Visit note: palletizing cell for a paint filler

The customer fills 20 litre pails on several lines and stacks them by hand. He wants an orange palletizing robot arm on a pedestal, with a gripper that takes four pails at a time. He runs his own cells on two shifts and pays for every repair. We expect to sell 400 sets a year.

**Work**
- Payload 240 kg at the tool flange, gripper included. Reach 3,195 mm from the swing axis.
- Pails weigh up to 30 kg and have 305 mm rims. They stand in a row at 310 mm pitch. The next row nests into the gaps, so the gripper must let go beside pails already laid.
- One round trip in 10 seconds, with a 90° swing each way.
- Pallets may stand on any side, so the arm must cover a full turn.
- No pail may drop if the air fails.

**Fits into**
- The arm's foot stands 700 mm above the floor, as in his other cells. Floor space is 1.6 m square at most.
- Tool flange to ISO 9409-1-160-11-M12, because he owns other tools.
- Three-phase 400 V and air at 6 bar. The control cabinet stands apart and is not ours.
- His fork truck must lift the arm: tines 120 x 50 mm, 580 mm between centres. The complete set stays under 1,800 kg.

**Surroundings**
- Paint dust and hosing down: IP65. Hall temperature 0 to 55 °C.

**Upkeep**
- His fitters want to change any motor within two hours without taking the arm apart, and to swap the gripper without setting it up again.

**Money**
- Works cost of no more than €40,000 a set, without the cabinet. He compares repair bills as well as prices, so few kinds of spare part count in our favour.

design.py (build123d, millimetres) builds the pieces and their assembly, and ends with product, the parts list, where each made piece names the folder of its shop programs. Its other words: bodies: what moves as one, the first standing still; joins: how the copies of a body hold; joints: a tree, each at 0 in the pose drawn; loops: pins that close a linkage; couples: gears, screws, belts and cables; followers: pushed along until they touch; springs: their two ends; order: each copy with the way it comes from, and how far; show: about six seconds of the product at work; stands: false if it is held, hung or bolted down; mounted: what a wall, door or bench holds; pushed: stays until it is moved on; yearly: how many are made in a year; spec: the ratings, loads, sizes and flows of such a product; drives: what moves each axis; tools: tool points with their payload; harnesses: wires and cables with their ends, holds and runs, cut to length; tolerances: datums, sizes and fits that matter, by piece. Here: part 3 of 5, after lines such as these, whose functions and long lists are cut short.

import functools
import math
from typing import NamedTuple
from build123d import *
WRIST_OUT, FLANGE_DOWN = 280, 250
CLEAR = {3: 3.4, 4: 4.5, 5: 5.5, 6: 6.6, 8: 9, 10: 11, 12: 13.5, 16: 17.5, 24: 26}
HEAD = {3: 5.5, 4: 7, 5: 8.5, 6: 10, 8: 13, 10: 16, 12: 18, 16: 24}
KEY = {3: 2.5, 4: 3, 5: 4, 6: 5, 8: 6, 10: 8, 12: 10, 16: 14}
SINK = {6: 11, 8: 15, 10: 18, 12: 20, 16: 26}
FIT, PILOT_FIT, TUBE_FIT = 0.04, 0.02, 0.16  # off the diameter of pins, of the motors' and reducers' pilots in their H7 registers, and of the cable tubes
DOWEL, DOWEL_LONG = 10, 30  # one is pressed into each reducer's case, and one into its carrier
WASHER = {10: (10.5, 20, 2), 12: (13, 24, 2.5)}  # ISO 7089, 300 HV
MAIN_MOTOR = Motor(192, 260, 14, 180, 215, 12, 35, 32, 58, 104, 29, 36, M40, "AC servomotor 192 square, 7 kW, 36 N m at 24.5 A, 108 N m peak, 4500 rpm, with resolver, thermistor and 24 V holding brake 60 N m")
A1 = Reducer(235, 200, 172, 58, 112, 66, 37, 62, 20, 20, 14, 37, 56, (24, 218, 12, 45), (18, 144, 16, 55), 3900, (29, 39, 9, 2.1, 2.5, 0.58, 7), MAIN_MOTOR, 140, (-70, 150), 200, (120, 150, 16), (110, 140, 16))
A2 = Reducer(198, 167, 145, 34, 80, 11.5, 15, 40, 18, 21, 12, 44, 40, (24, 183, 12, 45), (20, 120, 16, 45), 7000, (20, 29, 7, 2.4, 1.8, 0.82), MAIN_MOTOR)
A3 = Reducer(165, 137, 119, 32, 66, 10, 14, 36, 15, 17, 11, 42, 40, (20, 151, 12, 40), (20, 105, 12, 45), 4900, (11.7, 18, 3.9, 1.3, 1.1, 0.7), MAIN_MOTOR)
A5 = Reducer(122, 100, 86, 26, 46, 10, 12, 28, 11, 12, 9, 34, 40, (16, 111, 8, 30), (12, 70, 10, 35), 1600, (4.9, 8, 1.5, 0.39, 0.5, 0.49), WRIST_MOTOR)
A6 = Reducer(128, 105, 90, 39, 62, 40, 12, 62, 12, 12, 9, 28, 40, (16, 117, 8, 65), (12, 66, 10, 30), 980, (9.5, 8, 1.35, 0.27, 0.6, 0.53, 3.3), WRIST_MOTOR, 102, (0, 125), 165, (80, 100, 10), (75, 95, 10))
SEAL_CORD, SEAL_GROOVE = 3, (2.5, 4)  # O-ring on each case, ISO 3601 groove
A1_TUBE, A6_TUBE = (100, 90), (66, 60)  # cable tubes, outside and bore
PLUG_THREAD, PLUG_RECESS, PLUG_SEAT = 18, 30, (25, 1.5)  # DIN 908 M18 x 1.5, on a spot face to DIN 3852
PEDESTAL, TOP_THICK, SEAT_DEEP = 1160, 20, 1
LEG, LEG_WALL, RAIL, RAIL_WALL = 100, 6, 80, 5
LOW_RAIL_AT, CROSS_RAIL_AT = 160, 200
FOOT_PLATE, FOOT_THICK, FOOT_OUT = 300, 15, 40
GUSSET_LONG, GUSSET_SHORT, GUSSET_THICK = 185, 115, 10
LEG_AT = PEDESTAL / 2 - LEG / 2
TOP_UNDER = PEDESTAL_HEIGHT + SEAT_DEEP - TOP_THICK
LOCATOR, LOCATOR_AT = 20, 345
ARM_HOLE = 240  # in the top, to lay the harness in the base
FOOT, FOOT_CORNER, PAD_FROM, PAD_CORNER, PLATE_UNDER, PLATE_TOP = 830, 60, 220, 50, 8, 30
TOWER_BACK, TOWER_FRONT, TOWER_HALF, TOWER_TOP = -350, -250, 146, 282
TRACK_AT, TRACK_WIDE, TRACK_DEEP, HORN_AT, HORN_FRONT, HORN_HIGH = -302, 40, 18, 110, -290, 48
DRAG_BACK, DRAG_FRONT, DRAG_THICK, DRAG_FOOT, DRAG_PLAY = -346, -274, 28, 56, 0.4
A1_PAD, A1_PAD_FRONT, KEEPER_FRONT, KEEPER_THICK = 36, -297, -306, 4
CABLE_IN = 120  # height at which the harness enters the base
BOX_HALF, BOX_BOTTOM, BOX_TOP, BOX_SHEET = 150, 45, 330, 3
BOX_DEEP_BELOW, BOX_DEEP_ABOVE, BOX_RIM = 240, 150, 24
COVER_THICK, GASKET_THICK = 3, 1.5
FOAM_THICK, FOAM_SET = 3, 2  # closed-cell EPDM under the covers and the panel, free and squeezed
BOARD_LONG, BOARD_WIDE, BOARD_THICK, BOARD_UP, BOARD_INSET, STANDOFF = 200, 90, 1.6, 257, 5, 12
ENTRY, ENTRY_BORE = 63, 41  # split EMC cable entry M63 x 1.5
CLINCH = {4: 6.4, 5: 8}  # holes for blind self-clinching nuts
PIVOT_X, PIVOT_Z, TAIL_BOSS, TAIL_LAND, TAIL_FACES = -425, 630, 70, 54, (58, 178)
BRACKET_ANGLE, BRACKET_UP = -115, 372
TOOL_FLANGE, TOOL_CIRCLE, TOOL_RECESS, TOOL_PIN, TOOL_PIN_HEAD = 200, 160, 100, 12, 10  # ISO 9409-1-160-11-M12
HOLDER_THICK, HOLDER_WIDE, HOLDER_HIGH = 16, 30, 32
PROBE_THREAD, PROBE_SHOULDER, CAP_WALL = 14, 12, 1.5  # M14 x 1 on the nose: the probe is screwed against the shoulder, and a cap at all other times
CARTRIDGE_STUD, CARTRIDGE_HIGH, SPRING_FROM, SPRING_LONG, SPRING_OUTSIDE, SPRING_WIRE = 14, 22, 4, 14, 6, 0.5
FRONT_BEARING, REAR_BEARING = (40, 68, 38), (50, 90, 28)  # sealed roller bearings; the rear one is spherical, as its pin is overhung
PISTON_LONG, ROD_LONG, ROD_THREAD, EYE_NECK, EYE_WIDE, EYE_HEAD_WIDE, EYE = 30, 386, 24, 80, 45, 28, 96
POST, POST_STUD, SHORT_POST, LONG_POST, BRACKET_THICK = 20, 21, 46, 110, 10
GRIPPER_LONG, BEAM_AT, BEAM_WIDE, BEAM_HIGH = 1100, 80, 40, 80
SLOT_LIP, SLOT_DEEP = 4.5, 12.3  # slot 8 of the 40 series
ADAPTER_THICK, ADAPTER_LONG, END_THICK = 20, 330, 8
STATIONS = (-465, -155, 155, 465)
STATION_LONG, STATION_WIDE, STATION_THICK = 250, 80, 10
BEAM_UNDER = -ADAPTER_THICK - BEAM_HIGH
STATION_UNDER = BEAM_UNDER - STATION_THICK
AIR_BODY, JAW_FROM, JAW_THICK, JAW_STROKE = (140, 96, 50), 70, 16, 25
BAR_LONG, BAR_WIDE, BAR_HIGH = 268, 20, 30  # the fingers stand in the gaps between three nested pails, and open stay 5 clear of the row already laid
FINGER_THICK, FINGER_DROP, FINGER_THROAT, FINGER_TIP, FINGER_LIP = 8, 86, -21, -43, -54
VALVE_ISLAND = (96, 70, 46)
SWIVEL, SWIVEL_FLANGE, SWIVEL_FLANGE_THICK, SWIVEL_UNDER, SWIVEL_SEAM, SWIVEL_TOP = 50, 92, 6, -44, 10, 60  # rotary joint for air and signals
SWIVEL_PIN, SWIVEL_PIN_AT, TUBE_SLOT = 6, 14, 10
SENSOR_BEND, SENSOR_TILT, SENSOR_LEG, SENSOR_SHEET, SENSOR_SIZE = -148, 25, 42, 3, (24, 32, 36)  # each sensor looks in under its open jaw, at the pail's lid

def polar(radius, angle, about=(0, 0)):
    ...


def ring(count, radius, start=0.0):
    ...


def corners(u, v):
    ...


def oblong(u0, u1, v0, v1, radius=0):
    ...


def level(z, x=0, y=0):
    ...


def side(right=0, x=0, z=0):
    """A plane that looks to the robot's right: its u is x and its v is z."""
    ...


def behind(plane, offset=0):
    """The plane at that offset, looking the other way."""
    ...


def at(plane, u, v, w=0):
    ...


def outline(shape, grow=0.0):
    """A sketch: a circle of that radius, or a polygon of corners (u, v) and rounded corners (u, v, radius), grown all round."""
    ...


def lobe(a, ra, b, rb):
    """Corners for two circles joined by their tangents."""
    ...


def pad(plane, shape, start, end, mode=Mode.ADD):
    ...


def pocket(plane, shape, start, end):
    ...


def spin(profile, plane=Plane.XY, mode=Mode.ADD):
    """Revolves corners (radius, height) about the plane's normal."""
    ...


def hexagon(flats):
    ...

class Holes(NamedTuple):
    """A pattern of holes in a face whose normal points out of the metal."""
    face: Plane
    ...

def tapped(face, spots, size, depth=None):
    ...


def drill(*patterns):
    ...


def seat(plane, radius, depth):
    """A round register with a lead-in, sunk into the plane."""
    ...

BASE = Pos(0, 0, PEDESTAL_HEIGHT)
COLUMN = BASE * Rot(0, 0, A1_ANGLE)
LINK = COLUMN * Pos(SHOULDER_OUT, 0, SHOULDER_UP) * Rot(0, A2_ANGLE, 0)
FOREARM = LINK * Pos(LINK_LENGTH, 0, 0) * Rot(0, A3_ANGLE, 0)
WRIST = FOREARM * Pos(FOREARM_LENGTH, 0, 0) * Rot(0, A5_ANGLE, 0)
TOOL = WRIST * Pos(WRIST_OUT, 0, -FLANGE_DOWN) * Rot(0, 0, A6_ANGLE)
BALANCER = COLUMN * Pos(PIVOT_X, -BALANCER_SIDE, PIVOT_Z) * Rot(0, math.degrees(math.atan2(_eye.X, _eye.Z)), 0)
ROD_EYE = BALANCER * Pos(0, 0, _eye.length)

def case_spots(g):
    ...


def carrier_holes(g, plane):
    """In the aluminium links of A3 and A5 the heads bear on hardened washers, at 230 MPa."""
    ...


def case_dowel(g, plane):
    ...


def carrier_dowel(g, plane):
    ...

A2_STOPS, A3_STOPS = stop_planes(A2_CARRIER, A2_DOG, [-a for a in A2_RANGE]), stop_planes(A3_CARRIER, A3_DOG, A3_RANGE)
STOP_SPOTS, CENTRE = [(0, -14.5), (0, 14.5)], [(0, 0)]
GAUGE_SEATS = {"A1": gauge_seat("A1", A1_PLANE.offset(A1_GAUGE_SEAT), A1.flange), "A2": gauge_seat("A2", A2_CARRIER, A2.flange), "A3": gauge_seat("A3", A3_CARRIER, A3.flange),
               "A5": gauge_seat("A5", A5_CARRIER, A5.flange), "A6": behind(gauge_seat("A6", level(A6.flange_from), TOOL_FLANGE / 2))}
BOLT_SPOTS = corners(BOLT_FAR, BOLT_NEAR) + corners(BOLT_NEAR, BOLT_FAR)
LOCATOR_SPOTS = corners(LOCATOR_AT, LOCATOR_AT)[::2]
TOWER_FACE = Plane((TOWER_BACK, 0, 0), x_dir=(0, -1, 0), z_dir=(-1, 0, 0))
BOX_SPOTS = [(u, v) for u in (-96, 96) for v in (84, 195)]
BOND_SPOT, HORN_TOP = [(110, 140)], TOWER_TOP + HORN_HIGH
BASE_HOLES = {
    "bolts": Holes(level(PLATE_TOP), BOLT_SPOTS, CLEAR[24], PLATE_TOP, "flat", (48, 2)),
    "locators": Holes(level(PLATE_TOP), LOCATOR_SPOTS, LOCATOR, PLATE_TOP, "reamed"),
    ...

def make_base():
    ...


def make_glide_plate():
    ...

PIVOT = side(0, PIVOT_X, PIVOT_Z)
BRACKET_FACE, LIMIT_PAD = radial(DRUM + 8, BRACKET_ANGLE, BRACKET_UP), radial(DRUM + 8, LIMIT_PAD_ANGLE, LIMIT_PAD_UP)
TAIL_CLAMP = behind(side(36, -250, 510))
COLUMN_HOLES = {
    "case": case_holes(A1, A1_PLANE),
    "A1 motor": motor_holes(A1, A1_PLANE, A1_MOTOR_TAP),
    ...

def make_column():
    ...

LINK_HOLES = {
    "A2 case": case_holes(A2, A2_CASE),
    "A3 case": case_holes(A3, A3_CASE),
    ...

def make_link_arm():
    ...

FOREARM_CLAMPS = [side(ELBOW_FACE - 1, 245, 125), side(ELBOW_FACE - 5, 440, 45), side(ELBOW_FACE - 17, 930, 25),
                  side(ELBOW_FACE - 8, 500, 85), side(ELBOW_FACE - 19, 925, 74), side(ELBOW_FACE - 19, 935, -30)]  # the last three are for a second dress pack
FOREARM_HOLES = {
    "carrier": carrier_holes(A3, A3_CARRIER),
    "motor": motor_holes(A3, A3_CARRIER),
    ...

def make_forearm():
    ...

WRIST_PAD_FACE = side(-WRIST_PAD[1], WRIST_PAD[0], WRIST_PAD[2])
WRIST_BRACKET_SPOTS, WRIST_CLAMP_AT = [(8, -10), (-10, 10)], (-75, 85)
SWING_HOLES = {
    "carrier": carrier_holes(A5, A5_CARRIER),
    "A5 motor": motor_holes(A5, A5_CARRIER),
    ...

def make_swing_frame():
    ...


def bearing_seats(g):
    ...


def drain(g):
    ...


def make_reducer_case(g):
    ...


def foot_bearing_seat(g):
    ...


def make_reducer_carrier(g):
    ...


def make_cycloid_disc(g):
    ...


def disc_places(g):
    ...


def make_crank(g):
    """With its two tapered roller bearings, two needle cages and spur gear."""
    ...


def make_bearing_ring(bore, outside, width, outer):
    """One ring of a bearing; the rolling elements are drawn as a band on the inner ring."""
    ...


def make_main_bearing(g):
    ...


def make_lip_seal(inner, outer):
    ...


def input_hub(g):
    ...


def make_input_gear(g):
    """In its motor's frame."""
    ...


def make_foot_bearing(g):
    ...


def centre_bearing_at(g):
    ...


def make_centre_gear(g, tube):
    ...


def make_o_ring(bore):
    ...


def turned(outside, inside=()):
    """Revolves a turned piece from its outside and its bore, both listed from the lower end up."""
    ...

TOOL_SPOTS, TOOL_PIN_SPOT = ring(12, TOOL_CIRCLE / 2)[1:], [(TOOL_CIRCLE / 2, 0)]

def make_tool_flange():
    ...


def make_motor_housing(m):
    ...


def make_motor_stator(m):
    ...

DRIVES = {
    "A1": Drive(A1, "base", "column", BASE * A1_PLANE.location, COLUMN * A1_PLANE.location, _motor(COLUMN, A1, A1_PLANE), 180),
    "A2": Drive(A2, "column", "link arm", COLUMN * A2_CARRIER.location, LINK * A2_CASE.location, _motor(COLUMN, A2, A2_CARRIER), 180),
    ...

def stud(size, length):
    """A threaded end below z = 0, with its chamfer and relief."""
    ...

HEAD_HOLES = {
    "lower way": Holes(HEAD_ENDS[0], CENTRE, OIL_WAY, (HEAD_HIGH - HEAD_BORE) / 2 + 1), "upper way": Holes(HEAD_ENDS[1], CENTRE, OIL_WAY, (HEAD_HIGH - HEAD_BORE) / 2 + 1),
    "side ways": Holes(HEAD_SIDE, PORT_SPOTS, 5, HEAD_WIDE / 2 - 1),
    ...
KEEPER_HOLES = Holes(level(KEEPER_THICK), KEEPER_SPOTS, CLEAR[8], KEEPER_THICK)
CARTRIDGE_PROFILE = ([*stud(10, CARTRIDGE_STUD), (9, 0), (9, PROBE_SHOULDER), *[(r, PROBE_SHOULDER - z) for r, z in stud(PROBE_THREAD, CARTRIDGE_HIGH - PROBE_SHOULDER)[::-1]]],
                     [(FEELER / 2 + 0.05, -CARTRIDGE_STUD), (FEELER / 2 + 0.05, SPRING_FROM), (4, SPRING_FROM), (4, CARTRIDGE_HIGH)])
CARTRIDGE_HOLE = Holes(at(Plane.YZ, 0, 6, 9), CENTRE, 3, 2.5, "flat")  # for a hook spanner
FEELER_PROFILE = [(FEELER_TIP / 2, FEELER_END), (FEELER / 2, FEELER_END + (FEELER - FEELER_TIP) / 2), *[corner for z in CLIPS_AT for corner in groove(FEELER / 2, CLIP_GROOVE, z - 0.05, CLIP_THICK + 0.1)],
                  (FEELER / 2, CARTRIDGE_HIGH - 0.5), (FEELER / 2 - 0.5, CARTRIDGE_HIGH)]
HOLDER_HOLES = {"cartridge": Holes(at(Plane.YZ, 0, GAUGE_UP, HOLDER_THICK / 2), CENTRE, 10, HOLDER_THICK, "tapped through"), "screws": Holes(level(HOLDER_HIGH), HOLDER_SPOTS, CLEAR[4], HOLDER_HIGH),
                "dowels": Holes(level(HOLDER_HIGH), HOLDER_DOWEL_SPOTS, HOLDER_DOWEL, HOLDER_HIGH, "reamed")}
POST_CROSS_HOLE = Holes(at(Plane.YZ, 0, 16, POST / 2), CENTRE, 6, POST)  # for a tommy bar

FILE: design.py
def make_stop_keeper():
    with BuildPart() as keeper:
        pad(Plane.XY, oblong(DRAG_BACK, KEEPER_FRONT, 4 - TOWER_HALF, TOWER_HALF - 4, 5), 0, KEEPER_THICK)
        drill(KEEPER_HOLES)
    return keeper.part


def make_gauge_holder():
    with BuildPart() as holder:
        pad(Plane.XY, oblong(-HOLDER_THICK / 2, HOLDER_THICK / 2, -HOLDER_WIDE / 2, HOLDER_WIDE / 2), 0, HOLDER_HIGH)
        drill(*HOLDER_HOLES.values())
    return holder.part


def make_gauge_cartridge():
    with BuildPart() as cartridge:
        turned(*CARTRIDGE_PROFILE)
        drill(CARTRIDGE_HOLE)
    return cartridge.part


def make_gauge_cap():
    outside, deep = PROBE_THREAD / 2 + CAP_WALL, CARTRIDGE_HIGH - PROBE_SHOULDER + 1
    with BuildPart() as cap:
        turned([(outside, 0), (outside, deep + CAP_WALL - 0.8), (outside - 0.8, deep + CAP_WALL)])
        pocket(Plane.XY, PROBE_THREAD / 2, 0, deep)
    return cap.part


def make_feeler_pin():
    with BuildPart() as pin:
        turned(FEELER_PROFILE)
    return pin.part


def make_feeler_spring():
    with BuildPart() as spring:
        spin(oblong(SPRING_OUTSIDE / 2 - SPRING_WIRE, SPRING_OUTSIDE / 2, 0, SPRING_LONG))
    return spring.part

def post_profile(length):
    return [*stud(10, POST_STUD), (POST / 2, 0), (POST / 2, length - 1), (POST / 2 - 1, length)]


def post_hole(length):
    return tapped(level(length), CENTRE, 10, 16)


def make_clamp_post(length):
    with BuildPart() as post:
        turned(post_profile(length))
        drill(post_hole(length), POST_CROSS_HOLE)
    return post.part


def make_conduit_clamp(bore, height):
    with BuildPart() as clamp:
        pad(at(Plane.YZ, 0, height), bore / 2 + 4, -10, 10)
        pad(level(height), oblong(-10, 10, -bore / 2 - 16, bore / 2 + 16, 5), -4, 4)
        with Locations(*[(0, s * (bore / 2 + 10), height + 6) for s in (1, -1)]):
            Cylinder(4.5, 4)
        pad(Plane.XY, hexagon(15), 0, height - bore / 2)
        pad(Plane.XY, 5, -11, 0)
        pocket(at(Plane.YZ, 0, height), bore / 2, -10, 10)
    return clamp.part


def strip(points, thickness, radius):
    """The section of a bent sheet, from the corners of its outside; it bends to the left."""
    normals = [Vector(a[1] - b[1], b[0] - a[0]).normalized() for a, b in zip(points, points[1:])]
    shifts = [normals[0], *((a + b) / (1 + a.dot(b)) for a, b in zip(normals, normals[1:])), normals[-1]]
    bent = [0 < k < len(points) - 1 for k in range(len(points))]
    return [(*p, (radius + thickness) * b) for p, b in zip(points, bent)] + [(p[0] + s.X * thickness, p[1] + s.Y * thickness, radius * b) for p, s, b in zip(points, shifts, bent)][::-1]


# The column's bracket lies in the frame of its face: y up, z outward
BRACKET_HALF, BRACKET_LOW, BRACKET_HIGH, BRACKET_OUT, BRACKET_BEND = 34, -20, 46, 128, 15
BRACKET_PATH = [(BRACKET_LOW, 0), (BRACKET_HIGH, 0), (BRACKET_HIGH, BRACKET_OUT + 20)]
WRIST_BRACKET_SHAPE = lobe((2, -3), 27, WRIST_CLAMP_AT, 19)
BRACKET_HOLE = Holes(Plane((0, BRACKET_HIGH, BRACKET_OUT), x_dir=(1, 0, 0), z_dir=(0, 1, 0)), CENTRE, CLEAR[10], BRACKET_THICK)
WRIST_BRACKET_TAP = Holes(level(BRACKET_THICK), [WRIST_CLAMP_AT], 10, BRACKET_THICK, "tapped through")


def make_column_bracket():
    with BuildPart() as bracket:
        pad(Plane.YZ, strip(BRACKET_PATH, BRACKET_THICK, BRACKET_BEND), -BRACKET_HALF, BRACKET_HALF)
        drill(Holes(level(BRACKET_THICK), COLUMN_HOLES["bracket"].spots, CLEAR[8], BRACKET_THICK), BRACKET_HOLE)
    return bracket.part


def make_wrist_bracket():
    with BuildPart() as bracket:
        pad(Plane.XY, WRIST_BRACKET_SHAPE, 0, BRACKET_THICK)
        drill(Holes(level(BRACKET_THICK), WRIST_BRACKET_SPOTS, CLEAR[8], BRACKET_THICK), WRIST_BRACKET_TAP)
    return bracket.part


# ---------------------------------------------------------------- Connector box, in the base's frame

BOX_FRONT = TOWER_BACK - GASKET_THICK
BOX_PATH = [(BOX_FRONT - BOX_SHEET, BOX_TOP), (TOWER_BACK - BOX_DEEP_ABOVE, BOX_TOP), (TOWER_BACK - BOX_DEEP_BELOW, BOX_BOTTOM), (BOX_FRONT - BOX_SHEET, BOX_BOTTOM)]
BOX_SIDE = [(BOX_FRONT - 2 * BOX_SHEET, BOX_TOP), (*BOX_PATH[1], 2 * BOX_SHEET), (*BOX_PATH[2], 2 * BOX_SHEET), (BOX_FRONT - 2 * BOX_SHEET, BOX_BOTTOM)]
BOX_SLOPE = Vector(BOX_DEEP_BELOW - BOX_DEEP_ABOVE, 0, BOX_TOP - BOX_BOTTOM)
BOX_BACK = Plane((BOX_PATH[1][0], 0, BOX_TOP), x_dir=(0, -1, 0), z_dir=(-BOX_SLOPE.Z, 0, BOX_SLOPE.X))
BOX_WALL = TOWER_FACE.offset(GASKET_THICK)
BOX_WINDOW, ENTRY_HOLE = oblong(-78, 78, CABLE_IN - 50, 178, 20), Holes(BOX_WALL.offset(BOX_SHEET), [(0, CABLE_IN)], ENTRY + 0.5, BOX_SHEET)
BOARD_PLANE = at(BOX_WALL, 0, BOARD_UP, STANDOFF)
BOARD_SPOTS = [(u * (BOARD_LONG / 2 - BOARD_INSET), v * (BOARD_WIDE / 2 - BOARD_INSET)) for u in (-1, 0, 1) for v in (-1, 1)]
RESOLVER_SOCKETS = [(36 * k, -27) for k in range(-2, 3)]
RESOLVER_PINS, DATA_PINS = (1, 6, 2, 7, 3, 8, 4, 9, 5), (1, 5, 2, 6, 3, 7, 4)  # each twisted pair has one column of its socket, and the screen the last
MOTOR_INLET, DATA_INLET, TOOL_INLET, AIR_INLET, EARTH_INLET = (65, -115), (-60, -70), (-75, -200), (-20, -215), (100, -235)
INLET_CUT, INLET_SPOTS = oblong(-18, 18, -56, 56, 2), corners(16, 65)  # heavy-duty connector, size 24 B


def box_inset(by, radius=0):
    points = outline([c[:2] for c in BOX_SIDE], -by).vertices()
    return [(p.X, p.Y, radius) for p in (points.sort_by_distance((c[0], c[1], 0))[0] for c in BOX_SIDE)]


SIDE_WINDOW = box_inset(BOX_RIM, 10)
_rim = [c[:2] for c in box_inset(BOX_RIM / 2 + 1)]
COVER_SPOTS = [*_rim, *[((_rim[a][0] + _rim[b][0]) / 2, (_rim[a][1] + _rim[b][1]) / 2) for a, b in ((1, 2), (2, 3), (3, 0))]]
COVER_NUT_HOLES = [Holes(side(BOX_HALF), COVER_SPOTS, CLINCH[5], BOX_SHEET), Holes(behind(side(-BOX_HALF)), [(u, -v) for u, v in COVER_SPOTS], CLINCH[5], BOX_SHEET)]
STANDOFF_HOLES = Holes(at(BOX_WALL, 0, BOARD_UP, BOX_SHEET), BOARD_SPOTS, 4.2, BOX_SHEET)
BOND_HOLE = Holes(BOX_WALL.offset(BOX_SHEET), BOND_SPOT, 27, BOX_SHEET)  # round the base's earth stud


def make_box_frame():
    root = BOX_SIDE[0][0]
    with BuildPart() as frame:
        pad(Plane.XY, strip([(root - 1, -BOX_HALF), (BOX_FRONT, -BOX_HALF), (BOX_FRONT, BOX_HALF), (root - 1, BOX_HALF)], BOX_SHEET, BOX_SHEET), BOX_BOTTOM, BOX_TOP)
        for start in (BOX_HALF - BOX_SHEET, -BOX_HALF):
            pad(side(start), BOX_SIDE, 0, BOX_SHEET)
        pocket(side(), SIDE_WINDOW, -BOX_HALF, BOX_HALF)
        drill(Holes(BOX_WALL.offset(BOX_SHEET), BOX_SPOTS, CLEAR[8], BOX_SHEET), STANDOFF_HOLES, ENTRY_HOLE, BOND_HOLE, *COVER_NUT_HOLES)
    return frame.part


# The connector panel is screwed over a window, through which a straight driver reaches the screws of box and board
PANEL_FACE, PANEL_SHAPE, BACK_WINDOW = BOX_BACK.offset(FOAM_SET + COVER_THICK), oblong(-146, 146, -290, -5, 8), oblong(-121, 121, -269, -26, 10)
PANEL_SPOTS = [(u, v) for u in (-132, 0, 132) for v in (-15, -147.5, -280) if u or v != -147.5]
BACK_NUT_HOLES = Holes(BOX_BACK, PANEL_SPOTS, CLINCH[5], BOX_SHEET)
PANEL_HOLES = [Holes(Plane.XY, [DATA_INLET, TOOL_INLET, AIR_INLET], 16.2, COVER_THICK), Holes(Plane.XY, [EARTH_INLET], 8.4, COVER_THICK), Holes(Plane.XY, PANEL_SPOTS, 6, COVER_THICK)]
INLET_NUT_HOLES = Holes(level(0, *MOTOR_INLET), INLET_SPOTS, CLINCH[4], COVER_THICK)
EARTH_END, EARTH_COLLAR, EARTH_NUT, LUG_PALM, LUG_TUBE, LUG_REACH = 24, 7, 8, 2, 6.8, 20.75
BACK_HALF = BOX_HALF - BOX_SHEET


def make_box_back():
    with BuildPart() as back:
        pad(side(), strip(BOX_PATH, BOX_SHEET, BOX_SHEET), -BACK_HALF, BACK_HALF)
        for s in (1, -1):  # clear of the frame's bends
            pocket(level(0, BOX_PATH[0][0], s * BACK_HALF), [(0, 0), (-BOX_SHEET, 0), (0, -s * BOX_SHEET)], BOX_BOTTOM, BOX_TOP)
        pocket(BOX_BACK, BACK_WINDOW, -BOX_SHEET, 0)
        drill(BACK_NUT_HOLES)
    return back.part


def make_connector_panel():
    with BuildPart() as panel:
        pad(Plane.XY, PANEL_SHAPE, -COVER_THICK, 0)
        pocket(INLET_NUT_HOLES.face, INLET_CUT, -COVER_THICK, 0)
        drill(*PANEL_HOLES, INLET_NUT_HOLES)
    return panel.part


def make_foam_gasket(shape, window, spots):
    with BuildPart() as gasket:
        pad(Plane.XY, shape, 0, FOAM_THICK)
        pocket(Plane.XY, window, 0, FOAM_THICK)
        drill(Holes(level(FOAM_THICK), spots, 6, FOAM_THICK))
    return gasket.part


def make_panel_gasket():
    return make_foam_gasket(PANEL_SHAPE, BACK_WINDOW, PANEL_SPOTS)


def make_box_cover():
    with BuildPart() as cover:
        pad(Plane.XY, box_inset(2, 10), 0, COVER_THICK)
        drill(Holes(level(COVER_THICK), COVER_SPOTS, 6, COVER_THICK))
    return cover.part


def make_cover_gasket():
    return make_foam_gasket(box_inset(2, 10), SIDE_WINDOW, COVER_SPOTS)


def make_tower_gasket():
    with BuildPart() as gasket:
        pad(Plane.XY, oblong(4 - TOWER_HALF, TOWER_HALF - 4, BOX_BOTTOM + 5, BOX_TOP - 20, 8), 0, GASKET_THICK)
        pocket(Plane.XY, BOX_WINDOW, 0, GASKET_THICK)
        drill(Holes(level(GASKET_THICK), BOX_SPOTS, CLEAR[8], GASKET_THICK), Holes(level(GASKET_THICK), BOND_SPOT, BOND_HOLE.d, GASKET_THICK))
    return gasket.part


def make_resolver_board():
    with BuildPart() as board:
        with BuildSketch():
            Rectangle(BOARD_LONG, BOARD_WIDE)
            with Locations(*BOARD_SPOTS):
                Circle(1.6, mode=Mode.SUBTRACT)
        extrude(amount=BOARD_THICK)
    return board.part


HOOD_PEG, HOOD_PEGS = 6, [Plane((x, y, 37), x_dir=(0, x, 0), z_dir=(x, 0, 0)) for x, y in corners(21, 40)]


def make_motor_inlet():
    with BuildPart() as inlet:
        pad(Plane.XY, oblong(-22, 22, -70, 70, 4), 0, 4)
        pad(Plane.XY, oblong(-21, 21, -59, 59, 4), 4, 28)
        pad(Plane.XY, oblong(-17, 17, -55, 55, 2), -10, 0)
        for peg in HOOD_PEGS:  # locking levers
            pad(peg, oblong(-8, 8, -26, 7, 6), 0, 2)
            pocket(peg, HOOD_PEG / 2, 0, 2)
        drill(Holes(level(4), INLET_SPOTS, CLEAR[4], 4))
    return inlet.part


def make_motor_hood():
    with BuildPart() as hood:
        pad(Plane.YZ, [(-59, 28), (59, 28), (59, 78, 14), (20, 100, 20), (-59, 100, 6)], -21, 21)
        pad(side(59, 0, 74), hexagon(36), 0, 14)
        pad(side(59, 0, 74), 16, 14, 26)
        for peg in HOOD_PEGS:
            pad(peg, HOOD_PEG / 2, 0, 4)
    return hood.part


def make_bulkhead(nose, length):
    """A round panel connector or air coupling with an M16 x 1.5 neck."""
    with BuildPart() as bulkhead:
        pad(Plane.XY, 8, -15, 0)
        pad(Plane.XY, hexagon(22), 0, 5)
        pad(Plane.XY, nose / 2, 5, length)
        pocket(Plane.XY, nose / 2 - 2, 8, length)
    return bulkhead.part


def make_cable_entry():
    """Its slit grommets and contact springs, one for each cable, are drawn as one bore"""
    with BuildPart() as entry:
        turned([(ENTRY / 2, -14), (ENTRY / 2, 0), (ENTRY / 2 + 7, 0), (ENTRY / 2 + 7, 18), (ENTRY / 2 + 5, 20)], [(ENTRY_BORE / 2, -14), (ENTRY_BORE / 2, 20)])
    return entry.part


def make_blind_nut(size):
    r = CLINCH[size] / 2
    with BuildPart() as nut:
        turned([(r, -1.4), (r, 0), (r + 0.6, 0), (r + 0.6, 9.8)])
        pocket(Plane.XY, size / 2, -1.4, 7)
    return nut.part


def make_blind_standoff():
    with BuildPart() as standoff:
        pad(Plane.XY, STANDOFF_HOLES.d / 2, 0, STANDOFF)
        pocket(Plane.XY, 1.5, STANDOFF - 8, STANDOFF)
    return standoff.part


def make_earth_stud():
    with BuildPart() as earth:
        turned([(3.4, -EARTH_END), (4, 0.6 - EARTH_END), (4, EARTH_COLLAR + EARTH_END - 0.6), (3.4, EARTH_COLLAR + EARTH_END)])
        pad(Plane.XY, hexagon(17), 0, EARTH_COLLAR)
    return earth.part


def make_earth_nut():
    with BuildPart() as nut:
        turned([(8.95, 0), (8.95, 1.2), (6.4, 2.4)])
        pad(Plane.XY, hexagon(13), 0, EARTH_NUT)
        pocket(Plane.XY, 4, 0, EARTH_NUT)
    return nut.part


def make_earth_lug():
    with BuildPart() as lug:
        pad(Plane.XY, lobe((0, 0), 6.25, (LUG_REACH - 10, 0), LUG_TUBE / 2 - 0.4), 0, LUG_PALM)
        pad(at(Plane.YZ, 0, LUG_TUBE / 2 + 0.1), LUG_TUBE / 2, LUG_REACH - 10, LUG_REACH)
        pocket(Plane.XY, 4.2, 0, LUG_PALM)
    return lug.part


def make_data_plug():
    with BuildPart() as plug:
        pad(Plane.XY, 11, 10, 66)
        pocket(Plane.XY, 8.5, 10, 20)
        pad(side(0, 0, 55), 9, 0, 42)
    return plug.part


# ---------------------------------------------------------------- Pedestal

TOP_SHAPE = oblong(-PEDESTAL / 2, PEDESTAL / 2, -PEDESTAL / 2, PEDESTAL / 2, 2 * LEG_WALL)
TOP_SEAT, TOP_SEAT_CORNER = (PAD_FROM - 10, FOOT / 2 + 10), 25
TOP_SEATS = [oblong(u * TOP_SEAT[0], u * TOP_SEAT[1], v * TOP_SEAT[0], v * TOP_SEAT[1], TOP_SEAT_CORNER) for u, v in corners(1, 1)]
TOP_CLAMPING = Holes(level(TOP_THICK), corners(380, 120), 8, TOP_THICK)  # for the mill's table
TOP_PIN_HOLES = Holes(level(TOP_THICK - SEAT_DEEP), LOCATOR_SPOTS, LOCATOR, TOP_THICK - SEAT_DEEP, "reamed")
RAIL_LONG, CROSS_RAIL_LONG, LEG_LONG = PEDESTAL - 2 * LEG, 2 * LEG_AT - RAIL, TOP_UNDER - FOOT_THICK
LOCATOR_PROFILE = [(LOCATOR / 2 - 1, -18), (LOCATOR / 2 + 0.02, -17), (LOCATOR / 2 + 0.02, -1), (LOCATOR / 2 - 0.05, 0), (LOCATOR / 2 - 0.05, 20), (LOCATOR / 2 - 3, 26)]
LOCATOR_FLATS, FLATS_FROM = 12, 1


def make_pedestal_top():
    with BuildPart() as top:
        pad(Plane.XY, TOP_SHAPE, 0, TOP_THICK)
        pocket(Plane.XY, ARM_HOLE / 2, 0, TOP_THICK)
        for shape in TOP_SEATS:
            pocket(level(TOP_THICK), shape, -SEAT_DEEP, 0)
        drill(Holes(level(TOP_THICK), BOLT_SPOTS, CLEAR[24], TOP_THICK), TOP_PIN_HOLES, TOP_CLAMPING)
    return top.part


def make_locating_pin():
    with BuildPart() as pin:
        turned(LOCATOR_PROFILE)
    return pin.part


def make_sword_pin():
    with BuildPart() as pin:
        turned(LOCATOR_PROFILE)
        for s in (1, -1):
            pocket(Plane.XY, oblong(-LOCATOR, LOCATOR, s * LOCATOR_FLATS / 2, s * LOCATOR), FLATS_FROM, 30)
    return pin.part


def make_box_tube(size, wall, length):
    with BuildPart() as tube:
        with BuildSketch():
            RectangleRounded(size, size, 2 * wall)
            RectangleRounded(size - 2 * wall, size - 2 * wall, wall, mode=Mode.SUBTRACT)
        extrude(amount=length / 2, both=True)
        drill(tube_vent(size, wall))
    return tube.part


def tube_vent(size, wall):
    return Holes(Plane.YZ.offset(size / 2), CENTRE, 6, wall)  # for welding


def make_foot_plate():
    with BuildPart() as plate:
        with BuildSketch():
            RectangleRounded(FOOT_PLATE, FOOT_PLATE, 30)
            with GridLocations(FOOT_PLATE - 70, FOOT_PLATE - 70, 2, 2):
                Circle(11, mode=Mode.SUBTRACT)  # for M20 anchors
        extrude(amount=FOOT_THICK)
    return plate.part


def make_gusset():
    with BuildPart() as gusset:
        pad(Plane.XY, [(12, 0), (GUSSET_LONG, 0), (GUSSET_LONG, 8), (8, GUSSET_SHORT), (0, GUSSET_SHORT), (0, 12)], -GUSSET_THICK / 2, GUSSET_THICK / 2)
    return gusset.part


# ---------------------------------------------------------------- Gripper

ADAPTER_SPOTS, STATION_SPOTS, BODY_SPOTS = corners(BEAM_AT, ADAPTER_LONG / 2 - 12) + corners(BEAM_AT, ADAPTER_LONG / 2 - 42), [(BEAM_AT, 0), (-BEAM_AT, 0)], corners(40, 17)
SENSOR_AT = 12 - STATION_LONG / 2
SENSOR_SPOTS, END_SPOTS = [(0, -11), (0, 11)], corners(BEAM_AT, BEAM_HIGH / 4)
ADAPTER_SHAPE = oblong(-TOOL_FLANGE / 2, TOOL_FLANGE / 2, -ADAPTER_LONG / 2, ADAPTER_LONG / 2, 6)
ADAPTER_HOLES = {
    "tool": Holes(behind(Plane.XY, -ADAPTER_THICK), [(u, v) for u, v in TOOL_SPOTS if abs(u) < BEAM_AT - BEAM_WIDE / 2], CLEAR[12], ADAPTER_THICK, sink=(SINK[12], 8)),  # the six between the beams
    "pin": Holes(behind(Plane.XY, -ADAPTER_THICK), TOOL_PIN_SPOT, TOOL_PIN, ADAPTER_THICK, "reamed"),
    "beams": Holes(behind(Plane.XY, -ADAPTER_THICK), ADAPTER_SPOTS, CLEAR[8], ADAPTER_THICK),
}
BEAM_CORES = [(0, BEAM_HIGH / 4), (0, -BEAM_HIGH / 4)]
BEAM_TAPS = [Holes(face, BEAM_CORES, 8, 20, "tapped through") for face in (level(GRIPPER_LONG / 2), behind(Plane.XY, -GRIPPER_LONG / 2))]
JAW_MIDDLE, JAW_SPOTS, FINGER_SPOTS = -31, [(-18, 0), (18, 0)], [(0, -7.5), (0, 7.5)]
BAR_HOLES = [Holes(Plane.YZ.offset(BAR_WIDE / 2), JAW_SPOTS, CLEAR[6], BAR_WIDE), tapped(side(BAR_LONG / 2), FINGER_SPOTS, 6), tapped(behind(side(-BAR_LONG / 2)), FINGER_SPOTS, 6)]
# The hook goes under the 305 mm rim of a 20 litre pail, and a lip over its lid; the hook rises toward the tip, so that the weight draws it shut
FINGER_SHAPE = [(-11, 16, 4), (11, 16, 8), (11, -18, 20), (-10, -48, 20), (-10, -FINGER_DROP, 8), (FINGER_TIP, -FINGER_DROP, 2), (FINGER_TIP, 11 - FINGER_DROP, 1), (FINGER_THROAT, 10 - FINGER_DROP, 2),
                (FINGER_THROAT, FINGER_LIP, 2), (FINGER_TIP + 5, FINGER_LIP, 1), (FINGER_TIP + 5, FINGER_LIP + 8, 3), (-11, -20, 20)]


def make_adapter_plate():
    with BuildPart() as plate:
        pad(Plane.XY, ADAPTER_SHAPE, -ADAPTER_THICK, 0)
        seat(Plane.XY, TOOL_RECESS / 2, ADAPTER_THICK)
        drill(*ADAPTER_HOLES.values())
    return plate.part


CENTRING_PROFILE = ([(TOOL_RECESS / 2 - 1, -ADAPTER_THICK), (TOOL_RECESS / 2 + 0.03, 1 - ADAPTER_THICK), (TOOL_RECESS / 2 + 0.03, -1), ((TOOL_RECESS - FIT) / 2, 0), ((TOOL_RECESS - FIT) / 2, 5), (TOOL_RECESS / 2 - 1, 6)],
                    [(A6_TUBE[1] / 2 + 3, -ADAPTER_THICK), (A6_TUBE[1] / 2, 3 - ADAPTER_THICK), (A6_TUBE[1] / 2, 4), (A6_TUBE[1] / 2 + 2, 6)])
SWIVEL_HOLES = tapped(behind(Plane.XY, -ADAPTER_THICK), ring(4, 40, 45), 4)


def make_centring_ring():
    with BuildPart() as centring:
        turned(*CENTRING_PROFILE)
        drill(SWIVEL_HOLES)
    return centring.part


def make_rotary_joint_rotor():
    with BuildPart() as rotor:
        turned([(SWIVEL / 2 - 1, SWIVEL_UNDER), (SWIVEL / 2, SWIVEL_UNDER + 1), (SWIVEL / 2, SWIVEL_SEAM)])
        pad(SWIVEL_HOLES.face, SWIVEL_FLANGE / 2, 0, SWIVEL_FLANGE_THICK)
        pocket(Plane.XY, 15, -ADAPTER_THICK, SWIVEL_SEAM)
        pocket(Plane.XY, 21, -ADAPTER_THICK, 0)  # for the bearings and rings on the stator's stem
        drill(Holes(SWIVEL_HOLES.face.offset(SWIVEL_FLANGE_THICK), SWIVEL_HOLES.spots, CLEAR[4], SWIVEL_FLANGE_THICK))
    return rotor.part


def make_rotary_joint_stator():
    with BuildPart() as stator:
        turned([(21 - FIT / 2, FIT - ADAPTER_THICK), (21 - FIT / 2, -FIT), (15 - FIT / 2, -FIT), (15 - FIT / 2, SWIVEL_SEAM + 0.5), (SWIVEL / 2, SWIVEL_SEAM + 0.5), (SWIVEL / 2, SWIVEL_TOP - 3), (SWIVEL / 2 - 3, SWIVEL_TOP)])
        pad(at(Plane.YZ, 0, SWIVEL_PIN_AT), SWIVEL_PIN / 2, 0, A6_TUBE[0] / 2)
    return stator.part


def beam_section():
    half = [(4.05, 1), (4.05, -SLOT_LIP), (10, -SLOT_LIP), (10, -7), (4.7, -SLOT_DEEP)]
    mouths = [((0, BEAM_HIGH / 2), 0), ((0, -BEAM_HIGH / 2), 180), *[((s * BEAM_WIDE / 2, v), -90 * s) for s in (1, -1) for _, v in BEAM_CORES]]
    with BuildSketch() as section:
        RectangleRounded(BEAM_WIDE, BEAM_HIGH, 3)
        with Locations(*[Location(spot, turn) for spot, turn in mouths]):
            Polygon(*half[::-1], *[(-u, v) for u, v in half], align=None, mode=Mode.SUBTRACT)
        with Locations(*BEAM_CORES):
            Circle(3.4, mode=Mode.SUBTRACT)
        RectangleRounded(31, 13, 2, mode=Mode.SUBTRACT)
    return section.sketch


def make_gripper_beam():
    with BuildPart() as beam:
        extrude(beam_section(), amount=GRIPPER_LONG / 2, both=True)
        drill(*BEAM_TAPS)
    return beam.part


def make_end_plate():
    half = BEAM_AT + BEAM_WIDE / 2
    with BuildPart() as plate:
        pad(Plane.XY, [(-half, -BEAM_HIGH / 2, 3), (-45, -BEAM_HIGH / 2, 3), (-45, -10, 5), (45, -10, 5), (45, -BEAM_HIGH / 2, 3), (half, -BEAM_HIGH / 2, 3), (half, BEAM_HIGH / 2 + ADAPTER_THICK, 3), (-half, BEAM_HIGH / 2 + ADAPTER_THICK, 3)], 0, END_THICK)
        drill(Holes(level(END_THICK), END_SPOTS, CLEAR[8], END_THICK))
    return plate.part


STATION_HOLES = [Holes(level(STATION_THICK), BODY_SPOTS, CLEAR[6], STATION_THICK), Holes(level(STATION_THICK, SENSOR_AT), SENSOR_SPOTS, 4, STATION_THICK, "tapped through"), Holes(level(STATION_THICK), STATION_SPOTS, CLEAR[8], STATION_THICK)]
SENSOR_PATH = [(SENSOR_AT + 10, STATION_THICK + SENSOR_SHEET), (SENSOR_BEND, STATION_THICK + SENSOR_SHEET), polar(SENSOR_LEG, 180 + SENSOR_TILT, (SENSOR_BEND, STATION_THICK + SENSOR_SHEET))]
SENSOR_FROM_END, SENSOR_WINDOW, SENSOR_HALF = 16, 10, 18
SENSOR_SEAT = Plane(Pos(SENSOR_PATH[2][0], 0, SENSOR_PATH[2][1]) * Rot(0, -SENSOR_TILT, 0) * Pos(SENSOR_FROM_END, 0))


def make_sensor_bracket():
    with BuildPart() as bracket:
        pad(side(), strip(SENSOR_PATH, SENSOR_SHEET, SENSOR_SHEET), -SENSOR_HALF, SENSOR_HALF)
        drill(*[Holes(face, SENSOR_SPOTS, CLEAR[4], SENSOR_SHEET) for face in (SENSOR_SEAT, STATION_HOLES[1].face.offset(SENSOR_SHEET))], Holes(SENSOR_SEAT, CENTRE, SENSOR_WINDOW, SENSOR_SHEET))
    return bracket.part


def make_station_plate():
    with BuildPart() as plate:
        pad(Plane.XY, oblong(-STATION_LONG / 2, STATION_LONG / 2, -STATION_WIDE / 2, STATION_WIDE / 2, 4), 0, STATION_THICK)
        drill(*STATION_HOLES)
    return plate.part


def make_air_gripper_body():
    long, wide, high = AIR_BODY
    with BuildPart() as body:
        pad(Plane.YZ, oblong(-wide / 2, wide / 2, -high, 0, 3), -long / 2, long / 2)
        for s in (1, -1):
            pocket(at(Plane.YZ, 28 * s, JAW_MIDDLE), 5, -long / 2, long / 2)
            pocket(at(Plane.YZ, -5.28 * s, JAW_MIDDLE), 5, -long / 2, long / 2)
            pocket(at(Plane.YZ, 28 * s, JAW_MIDDLE), 16, *sorted((-40 * s, (JAW_STROKE - 30) * s)))
        drill(Holes(Plane.XY, BODY_SPOTS, 6, 13))
    return body.part


def make_air_gripper_jaw():
    with BuildPart() as jaw:
        pad(at(Plane.YZ, 0, JAW_MIDDLE), oblong(-36, 36, -BAR_HIGH / 2, BAR_HIGH / 2, 2), JAW_FROM, JAW_FROM + JAW_THICK)
        for y in (28, -5.25):  # piston rod and rack
            pad(at(Plane.YZ, y, JAW_MIDDLE), 5 - FIT / 2, -40, JAW_FROM)
        pad(at(Plane.YZ, 28, JAW_MIDDLE), 16 - FIT / 2, -40, -30)
        drill(Holes(at(Plane.YZ, 0, JAW_MIDDLE, JAW_FROM + JAW_THICK), JAW_SPOTS, 6, 13))
    return jaw.part


def make_jaw_bar():
    with BuildPart() as bar:
        Box(BAR_WIDE, BAR_LONG, BAR_HIGH)
        drill(*BAR_HOLES)
    return bar.part


def make_finger():
    with BuildPart() as finger:
        pad(Plane.XY, FINGER_SHAPE, 0, FINGER_THICK)
        drill(Holes(level(FINGER_THICK), FINGER_SPOTS, CLEAR[6], FINGER_THICK))
    return finger.part


def make_valve_island():
    long, wide, high = VALVE_ISLAND
    with BuildPart() as island:
        pad(Plane.XY, oblong(-long / 2, long / 2, -wide / 2, wide / 2, 3), 0, high - 14)
        for x in (-39, -24, 24, 39):
            pad(level(0, x), oblong(-7, 7, 2 - wide / 2, wide / 2 - 2, 1), high - 14, high)
        drill(Holes(behind(Plane.XY), BODY_SPOTS, 6, 13))
    return island.part


def make_pail_sensor():
    with BuildPart() as sensor:
        pad(Plane.XY, oblong(-SENSOR_SIZE[0] / 2, SENSOR_SIZE[0] / 2, -SENSOR_SIZE[1] / 2, SENSOR_SIZE[1] / 2, 3), 0, SENSOR_SIZE[2])
        drill(Holes(behind(Plane.XY), SENSOR_SPOTS, 4, 11))
    return sensor.part


# ---------------------------------------------------------------- Standard parts

@functools.cache
def make_cap_screw(size, length):
    with BuildPart() as screw:
        turned([(size / 2 - 0.6, -length), (size / 2, 0.6 - length), (size / 2, 0), (HEAD[size] / 2, 0), (HEAD[size] / 2, 0.9 * size), (HEAD[size] / 2 - 0.09 * size, size)])
        pocket(Plane.XY, hexagon(KEY[size]), 0.45 * size, size)
    return screw.part


def make_set_screw():
    with BuildPart() as screw:
        turned([(2.4, -8), (3, -7.4), (3, 0)])
        pocket(Plane.XY, hexagon(3), -3, 0)
    return screw.part


def make_hexagon_bolt(size, length, flats, high):
    with BuildPart() as bolt:
        turned([(size / 2 - 0.6, -length), (size / 2, 0.6 - length), (size / 2, 0)])
        pad(Plane.XY, hexagon(flats), 0, high)
    return bolt.part


def make_nut(size, flats, high):
    with BuildPart() as nut:
        pad(Plane.XY, hexagon(flats), 0, high)
        pocket(Plane.XY, size / 2, 0, high)
    return nut.part


def make_sleeve(bore, outside, high):
    with BuildPart() as sleeve:
        spin(oblong(bore / 2, outside / 2, 0, high))
    return sleeve.part


def make_dowel(size, length):
    with BuildPart() as dowel:
        turned([(0.4 * size, 0), (size / 2, size / 10), (size / 2, length - size / 10), (0.4 * size, length)])
    return dowel.part


def make_diamond_pin():
    """The s6 shank is pressed right through the adapter plate and stands on the beam; the g6 head slides into the flange."""
    shank, head, long = (TOOL_PIN + FIT) / 2, (TOOL_PIN - PILOT_FIT) / 2, ADAPTER_THICK + TOOL_PIN_HEAD
    with BuildPart() as pin:
        turned([(head - 0.5, 0), (shank, 1), (shank, ADAPTER_THICK - 1), (head, ADAPTER_THICK), (head, long - 2), (head - 1, long)])
        for s in (1, -1):
            pocket(Plane.XY, [(0, TOOL_PIN * 2 / 3), (s * TOOL_PIN * 3 / 8, 0), (0, -TOOL_PIN * 2 / 3), (s * TOOL_PIN, -TOOL_PIN), (s * TOOL_PIN, TOOL_PIN)], ADAPTER_THICK, long)
    return pin.part


def make_split_ring(bore, outside, high, gap):
    with BuildPart() as split_ring:
        spin(oblong(bore / 2, outside / 2, 0, high))
        pocket(Plane.XY, oblong(0, outside, -gap / 2, gap / 2), 0, high)
    return split_ring.part


def make_drain_plug():
    with BuildPart() as plug:
        turned([(4.4, -8), (5, -7.4), (5, 0), (7, 0), (7, 2.5), (6.5, 3)])
        pocket(Plane.XY, hexagon(5), -2, 3)
    return plug.part


def make_oil_plug():
    with BuildPart() as plug:
        turned([(PLUG_THREAD / 2 - 1, -12), (PLUG_THREAD / 2, -11), (PLUG_THREAD / 2, 0), (11.5, 0), (11.5, 3.5), (11, 4)])
        pocket(Plane.XY, hexagon(8), -3.5, 4)
    return plug.part


def make_slot_nut():
    with BuildPart() as nut:
        pad(side(), [(-6.75, 0), (-6.75, -4), (-4.35, -6.4), (4.35, -6.4), (6.75, -4), (6.75, 0), (3.9, 0), (3.9, 1.2), (-3.9, 1.2), (-3.9, 0)], -11, 11)
        pocket(Plane.XY, 4, -7, 2)
    return nut.part


# ---------------------------------------------------------------- Places of the copies

QUARTERS = [Rot(0, 0, 90 * k) for k in range(4)]
ALONG_X = Rot(0, 90, 0)
LOW_GUSSETS = [q * Plane((s * RAIL_LONG / 2, LEG_AT, LOW_RAIL_AT + RAIL / 2), x_dir=(-s, 0, 0), z_dir=(0, s, 0)).location for q in QUARTERS for s in (1, -1)]
HIGH_GUSSETS = [q * Plane((s * RAIL_LONG / 2, LEG_AT, TOP_UNDER - RAIL), x_dir=(-s, 0, 0), z_dir=(0, -s, 0)).location for q in QUARTERS for s in (1, -1)]
FOOT_GUSSETS = [q * Plane((s * LEG_AT, PEDESTAL / 2, FOOT_THICK), x_dir=(0, 0, 1), z_dir=(-1, 0, 0)).location for q in QUARTERS for s in (1, -1)]
DRAG_STOP, KEEPER = BASE * Pos(TRACK_AT, 0, TOWER_TOP), BASE * Pos(0, 0, HORN_TOP)
REAR_PIN, FRONT_PIN = COLUMN * behind(PIVOT, TAIL_FACES[0]).location, LINK * LINK_HOLES["pin"].face.location
PISTON = ROD_EYE * Pos(0, 0, -EYE_NECK - ROD_LONG)
STOP_PLACES = [*[COLUMN * p.location for p in A2_STOPS], *[FOREARM * p.location for p in A3_STOPS]]
PLUG_PLACES = [*COLUMN_HOLES["plugs"].seats(COLUMN), *LINK_HOLES["A2 plugs"].seats(LINK), *LINK_HOLES["A3 plugs"].seats(LINK), *FOREARM_HOLES["plugs"].seats(FOREARM), *SWING_HOLES["plugs"].seats(WRIST),
               *HEAD_HOLES["bleed plug"].seats(BALANCER)]
HOLDERS = [frame * plane.location for frame, plane in zip((BASE, COLUMN, FOREARM, WRIST, DRIVES["A6"].case), GAUGE_SEATS.values())]
GAUGES = [HOLDER_HOLES["cartridge"].seats(holder)[0] for holder in HOLDERS]

REAR_RINGS, FRONT_RINGS = BALANCER * side(-REAR_BEARING[2] / 2).location, ROD_EYE * side(-FRONT_BEARING[2] / 2).location
COLUMN_POST = COLUMN * BRACKET_FACE.location * BRACKET_HOLE.face.location * Rot(0, 0, -90 - BRACKET_ANGLE)
ELBOW_POST = FOREARM * FOREARM_CLAMPS[0].location
LARGE_CLAMPS = [COLUMN * TAIL_CLAMP.location, COLUMN_POST * Pos(0, 0, SHORT_POST), LINK_HOLES["low clamp"].seats(LINK)[0]]
MEDIUM_CLAMPS = [LINK_HOLES["high clamp"].seats(LINK)[0], ELBOW_POST * Pos(0, 0, LONG_POST) * Rot(0, 0, 8)]
SMALL_CLAMPS = [FOREARM * FOREARM_CLAMPS[1].location * Rot(0, 0, -22), FOREARM * FOREARM_CLAMPS[2].location, WRIST_BRACKET_TAP.seats(WRIST * WRIST_PAD_FACE.location)[0]]
PANEL = BASE * PANEL_FACE.location
INLETS = [PANEL * Pos(*spot) for spot in (MOTOR_INLET, DATA_INLET, TOOL_INLET, AIR_INLET, EARTH_INLET)]
FLIP = Rot(180, 0, 0)
EARTH_STUDS = [INLETS[4], *BASE_HOLES["earth"].seats(BASE)]
EARTH_LUGS = [INLETS[4] * Pos(0, 0, -COVER_THICK - EARTH_NUT) * Rot(0, 0, 90) * FLIP, EARTH_STUDS[1] * Pos(0, 0, EARTH_COLLAR) * Rot(0, 0, 90)]
EARTH_NUTS = [INLETS[4] * Pos(0, 0, -COVER_THICK) * FLIP, INLETS[4] * Pos(0, 0, EARTH_COLLAR), *[lug * Pos(0, 0, LUG_PALM) for lug in EARTH_LUGS]]
CABLE_ENTRY = ENTRY_HOLE.seats(BASE, -BOX_SHEET)[0] * FLIP
BEAM_MIDDLE = -ADAPTER_THICK - BEAM_HIGH / 2
GRIPPERS = [TOOL * Pos(0, y, STATION_UNDER) for y in STATIONS]
PLATES = [*GRIPPERS, TOOL * Pos(0, 0, STATION_UNDER)]
JAWS = [place * Rot(0, 0, turn) for place in GRIPPERS for turn in (0, 180)]
BARS = [place * Pos(JAW_FROM + JAW_THICK + BAR_WIDE / 2, 0, JAW_MIDDLE) for place in JAWS]
ENDS = [TOOL * Rot(0, 0, turn) * side(GRIPPER_LONG / 2, 0, BEAM_MIDDLE).location for turn in (0, 180)]
ISLAND, STATOR = TOOL * Pos(0, 0, BEAM_UNDER), WRIST * Pos(WRIST_OUT, 0, -FLANGE_DOWN)
SENSORS = [place * SENSOR_SEAT.location for place in GRIPPERS]


def spread(piece, places):
    return [place * piece for place in places]


def spotted(frames, spots, z=0, turn=Location()):
    return [frame * Pos(u, v, z) * turn for frame in frames for u, v in spots]


if __name__ == "__main__":
    a1, a2, a3, a5, a6 = DRIVES.values()
    main, wrist = (a1, a2, a3), (a5, a6)
    assembly = Compound(children=[
        *spread(make_foot_plate(), [q * Pos(LEG_AT + FOOT_OUT, LEG_AT + FOOT_OUT) for q in QUARTERS]),  # Foot plate
        *spread(make_box_tube(LEG, LEG_WALL, LEG_LONG), [q * Pos(LEG_AT, LEG_AT, FOOT_THICK + LEG_LONG / 2) * Rot(0, 0, 180) for q in QUARTERS]),  # Pedestal leg
        *spread(make_box_tube(RAIL, RAIL_WALL, RAIL_LONG), [q * Pos(0, LEG_AT, z) * ALONG_X for z in (LOW_RAIL_AT, TOP_UNDER - RAIL / 2) for q in QUARTERS]),  # Pedestal rail
        *spread(make_box_tube(RAIL, RAIL_WALL, CROSS_RAIL_LONG), [Pos(0, s * CROSS_RAIL_AT, TOP_UNDER - RAIL / 2) * ALONG_X for s in (1, -1)]),  # Cross rail
        *spread(make_gusset(), LOW_GUSSETS + HIGH_GUSSETS + FOOT_GUSSETS),  # Gusset
        Pos(0, 0, TOP_UNDER) * make_pedestal_top(),  # Pedestal top-1
        BASE * Pos(*LOCATOR_SPOTS[0]) * make_locating_pin(),  # Locating pin-1
        BASE * Pos(*LOCATOR_SPOTS[1]) * Rot(0, 0, -45) * make_sword_pin(),  # Sword pin-1
        BASE * Pos(0, 0, SEAT_DEEP) * make_glide_plate(),  # Glide plate-1
        BASE * make_base(),  # Base-1
        *spread(make_sleeve(25, 44, 4), BASE_HOLES["bolts"].seats(BASE)),  # Base washer
        *spread(make_hexagon_bolt(24, 80, 36, 15), BASE_HOLES["bolts"].seats(BASE, 4)),  # Base bolt
        *spread(make_nut(24, 36, 21.5), spotted([Location()], BOLT_SPOTS, TOP_UNDER, FLIP)),  # Base nut
        COLUMN * make_column(),  # Column-1
        LINK * make_link_arm(),  # Link arm-1
        FOREARM * make_forearm(),  # Forearm-1
        WRIST * make_swing_frame(),  # Swing frame-1
        TOOL * make_tool_flange(),  # Tool flange-1
        a1.case * make_reducer_case(A1),  # A1 reducer case-1
        a1.carrier * make_reducer_carrier(A1),  # A1 reducer carrier-1
        *spread(make_cycloid_disc(A1), [a1.carrier * place for place in disc_places(A1)]),  # A1 cycloid disc
        *spread(make_crank(A1), spotted([a1.carrier], ring(3, A1.cranks))),  # A1 crank
        *spread(make_main_bearing(A1), [a1.case * Pos(0, 0, z) for z in A1.levels[::2]]),  # A1 main bearing
        a1.case * Pos(0, 0, A1.nose + 1) * make_lip_seal(A1.carrier, bearing_seats(A1)[1]),  # A1 output seal-1
        a1.carrier * Pos(0, 0, -3) * make_lip_seal(A1_TUBE[0] / 2, A1.bore),  # A1 inner seal-1
        a1.motor * make_input_gear(A1),  # A1 input gear-1
        a1.case * make_centre_gear(A1, A1_TUBE),  # A1 centre gear-1
        a1.carrier * foot_bearing_seat(A1).location * make_foot_bearing(A1),  # A1 foot bearing-1
        a1.case * Pos(0, 0, centre_bearing_at(A1)) * make_bearing_ring(*A1.centre_bearing, False),  # A1 centre bearing inner ring-1
        a1.case * Pos(0, 0, centre_bearing_at(A1)) * make_bearing_ring(*A1.centre_bearing, True),  # A1 centre bearing outer ring-1
        a1.case * Pos(0, 0, A1.flange_to + 6) * make_o_ring(2 * (A1.body - SEAL_GROOVE[0])),  # A1 O-ring-1
        *spread(make_cap_screw(*A1.case_screws[2:]), spotted([a1.case], case_spots(A1), A1.flange_from, FLIP)),  # A1 case screw
        *spread(make_cap_screw(*A1.carrier_screws[2:]), carrier_holes(A1, Plane.XY).seats(a1.carrier)),  # A1 carrier screw
        a2.case * make_reducer_case(A2),  # A2 reducer case-1
        a2.carrier * make_reducer_carrier(A2),  # A2 reducer carrier-1
        *spread(make_cycloid_disc(A2), [a2.carrier * place for place in disc_places(A2)]),  # A2 cycloid disc
        *spread(make_crank(A2), spotted([a2.carrier], ring(3, A2.cranks))),  # A2 crank
        *spread(make_main_bearing(A2), [a2.case * Pos(0, 0, z) for z in A2.levels[::2]]),  # A2 main bearing
        a2.case * Pos(0, 0, A2.nose + 1) * make_lip_seal(A2.carrier, bearing_seats(A2)[1]),  # A2 output seal-1
        a2.carrier * Pos(0, 0, -3) * make_lip_seal(input_hub(A2), A2.bore),  # A2 inner seal-1
        a2.motor * make_input_gear(A2),  # A2 input gear-1
        a2.case * Pos(0, 0, A2.flange_to + 6) * make_o_ring(2 * (A2.body - SEAL_GROOVE[0])),  # A2 O-ring-1
        *spread(make_cap_screw(*A2.case_screws[2:]), spotted([a2.case], case_spots(A2), A2.flange_from, FLIP)),  # A2 case screw
        *spread(make_cap_screw(*A2.carrier_screws[2:]), carrier_holes(A2, Plane.XY).seats(a2.carrier)),  # A2 carrier screw
        a3.case * make_reducer_case(A3),  # A3 reducer case-1
        a3.carrier * make_reducer_carrier(A3),  # A3 reducer carrier-1
        *spread(make_cycloid_disc(A3), [a3.carrier * place for place in disc_places(A3)]),  # A3 cycloid disc
        *spread(make_crank(A3), spotted([a3.carrier], ring(3, A3.cranks))),  # A3 crank
        *spread(make_main_bearing(A3), [a3.case * Pos(0, 0, z) for z in A3.levels[::2]]),  # A3 main bearing
        a3.case * Pos(0, 0, A3.nose + 1) * make_lip_seal(A3.carrier, bearing_seats(A3)[1]),  # A3 output seal-1
        a3.carrier * Pos(0, 0, -3) * make_lip_seal(input_hub(A3), A3.bore),  # A3 inner seal-1
        a3.motor * make_input_gear(A3),  # A3 input gear-1
        a3.case * Pos(0, 0, A3.flange_to + 6) * make_o_ring(2 * (A3.body - SEAL_GROOVE[0])),  # A3 O-ring-1
        *spread(make_cap_screw(*A3.case_screws[2:]), spotted([a3.case], case_spots(A3), A3.flange_from, FLIP)),  # A3 case screw
        *spread(make_sleeve(*WASHER[12]), carrier_holes(A3, Plane.XY).seats(a3.carrier)),  # A3 carrier washer
        *spread(make_cap_screw(*A3.carrier_screws[2:]), carrier_holes(A3, Plane.XY).seats(a3.carrier, WASHER[12][2])),  # A3 carrier screw
        a5.case * make_reducer_case(A5),  # A5 reducer case-1
        a5.carrier * make_reducer_carrier(A5),  # A5 reducer carrier-1
        *spread(make_cycloid_disc(A5), [a5.carrier * place for place in disc_places(A5)]),  # A5 cycloid disc
        *spread(make_crank(A5), spotted([a5.carrier], ring(3, A5.cranks))),  # A5 crank
        *spread(make_main_bearing(A5), [a5.case * Pos(0, 0, z) for z in A5.levels[::2]]),  # A5 main bearing
        a5.case * Pos(0, 0, A5.nose + 1) * make_lip_seal(A5.carrier, bearing_seats(A5)[1]),  # A5 output seal-1
        a5.carrier * Pos(0, 0, -3) * make_lip_seal(input_hub(A5), A5.bore),  # A5 inner seal-1
        a5.motor * make_input_gear(A5),  # A5 input gear-1
        a5.case * Pos(0, 0, A5.flange_to + 6) * make_o_ring(2 * (A5.body - SEAL_GROOVE[0])),  # A5 O-ring-1
        *spread(make_cap_screw(*A5.case_screws[2:]), spotted([a5.case], case_spots(A5), A5.flange_from, FLIP)),  # A5 case screw
        *spread(make_sleeve(*WASHER[10]), carrier_holes(A5, Plane.XY).seats(a5.carrier)),  # A5 carrier washer
        *spread(make_cap_screw(*A5.carrier_screws[2:]), carrier_holes(A5, Plane.XY).seats(a5.carrier, WASHER[10][2])),  # A5 carrier screw
        a6.case * make_reducer_case(A6),  # A6 reducer case-1
        a6.carrier * make_reducer_carrier(A6),  # A6 reducer carrier-1
        *spread(make_cycloid_disc(A6), [a6.carrier * place for place in disc_places(A6)]),  # A6 cycloid disc
        *spread(make_crank(A6), spotted([a6.carrier], ring(3, A6.cranks))),  # A6 crank
        *spread(make_main_bearing(A6), [a6.case * Pos(0, 0, z) for z in A6.levels[::2]]),  # A6 main bearing
        a6.case * Pos(0, 0, A6.nose + 1) * make_lip_seal(A6.carrier, bearing_seats(A6)[1]),  # A6 output seal-1
        a6.carrier * Pos(0, 0, -3) * make_lip_seal(A6_TUBE[0] / 2, A6.bore),  # A6 inner seal-1
        a6.motor * make_input_gear(A6),  # A6 input gear-1
        a6.case * make_centre_gear(A6, A6_TUBE),  # A6 centre gear-1
        a6.carrier * foot_bearing_seat(A6).location * make_foot_bearing(A6),  # A6 foot bearing-1
        a6.case * Pos(0, 0, centre_bearing_at(A6)) * make_bearing_ring(*A6.centre_bearing, False),  # A6 centre bearing inner ring-1
        a6.case * Pos(0, 0, centre_bearing_at(A6)) * make_bearing_ring(*A6.centre_bearing, True),  # A6 centre bearing outer ring-1
        a6.case * Pos(0, 0, A6.flange_to + 6) * make_o_ring(2 * (A6.body - SEAL_GROOVE[0])),  # A6 O-ring-1
        *spread(make_cap_screw(*A6.case_screws[2:]), spotted([a6.case], case_spots(A6), A6.flange_from, FLIP)),  # A6 case screw
        *spread(make_cap_screw(*A6.carrier_screws[2:]), carrier_holes(A6, Plane.XY).seats(a6.carrier)),  # A6 carrier screw
        *spread(make_dowel(DOWEL, DOWEL_LONG), [frame * face(d.gear, level(-DOWEL_LONG / 2)).location for d in DRIVES.values() for frame, face in ((d.case, case_dowel), (d.carrier, carrier_dowel))]),  # Reducer dowel
        *spread(make_drain_plug(), [d.case * drain(d.gear).location for d in (a1, a6)]),  # Drain plug
        *spread(make_motor_housing(MAIN_MOTOR), [d.motor for d in main]),  # Main motor housing
        *spread(make_motor_stator(MAIN_MOTOR), [d.motor for d in main]),  # Main motor stator
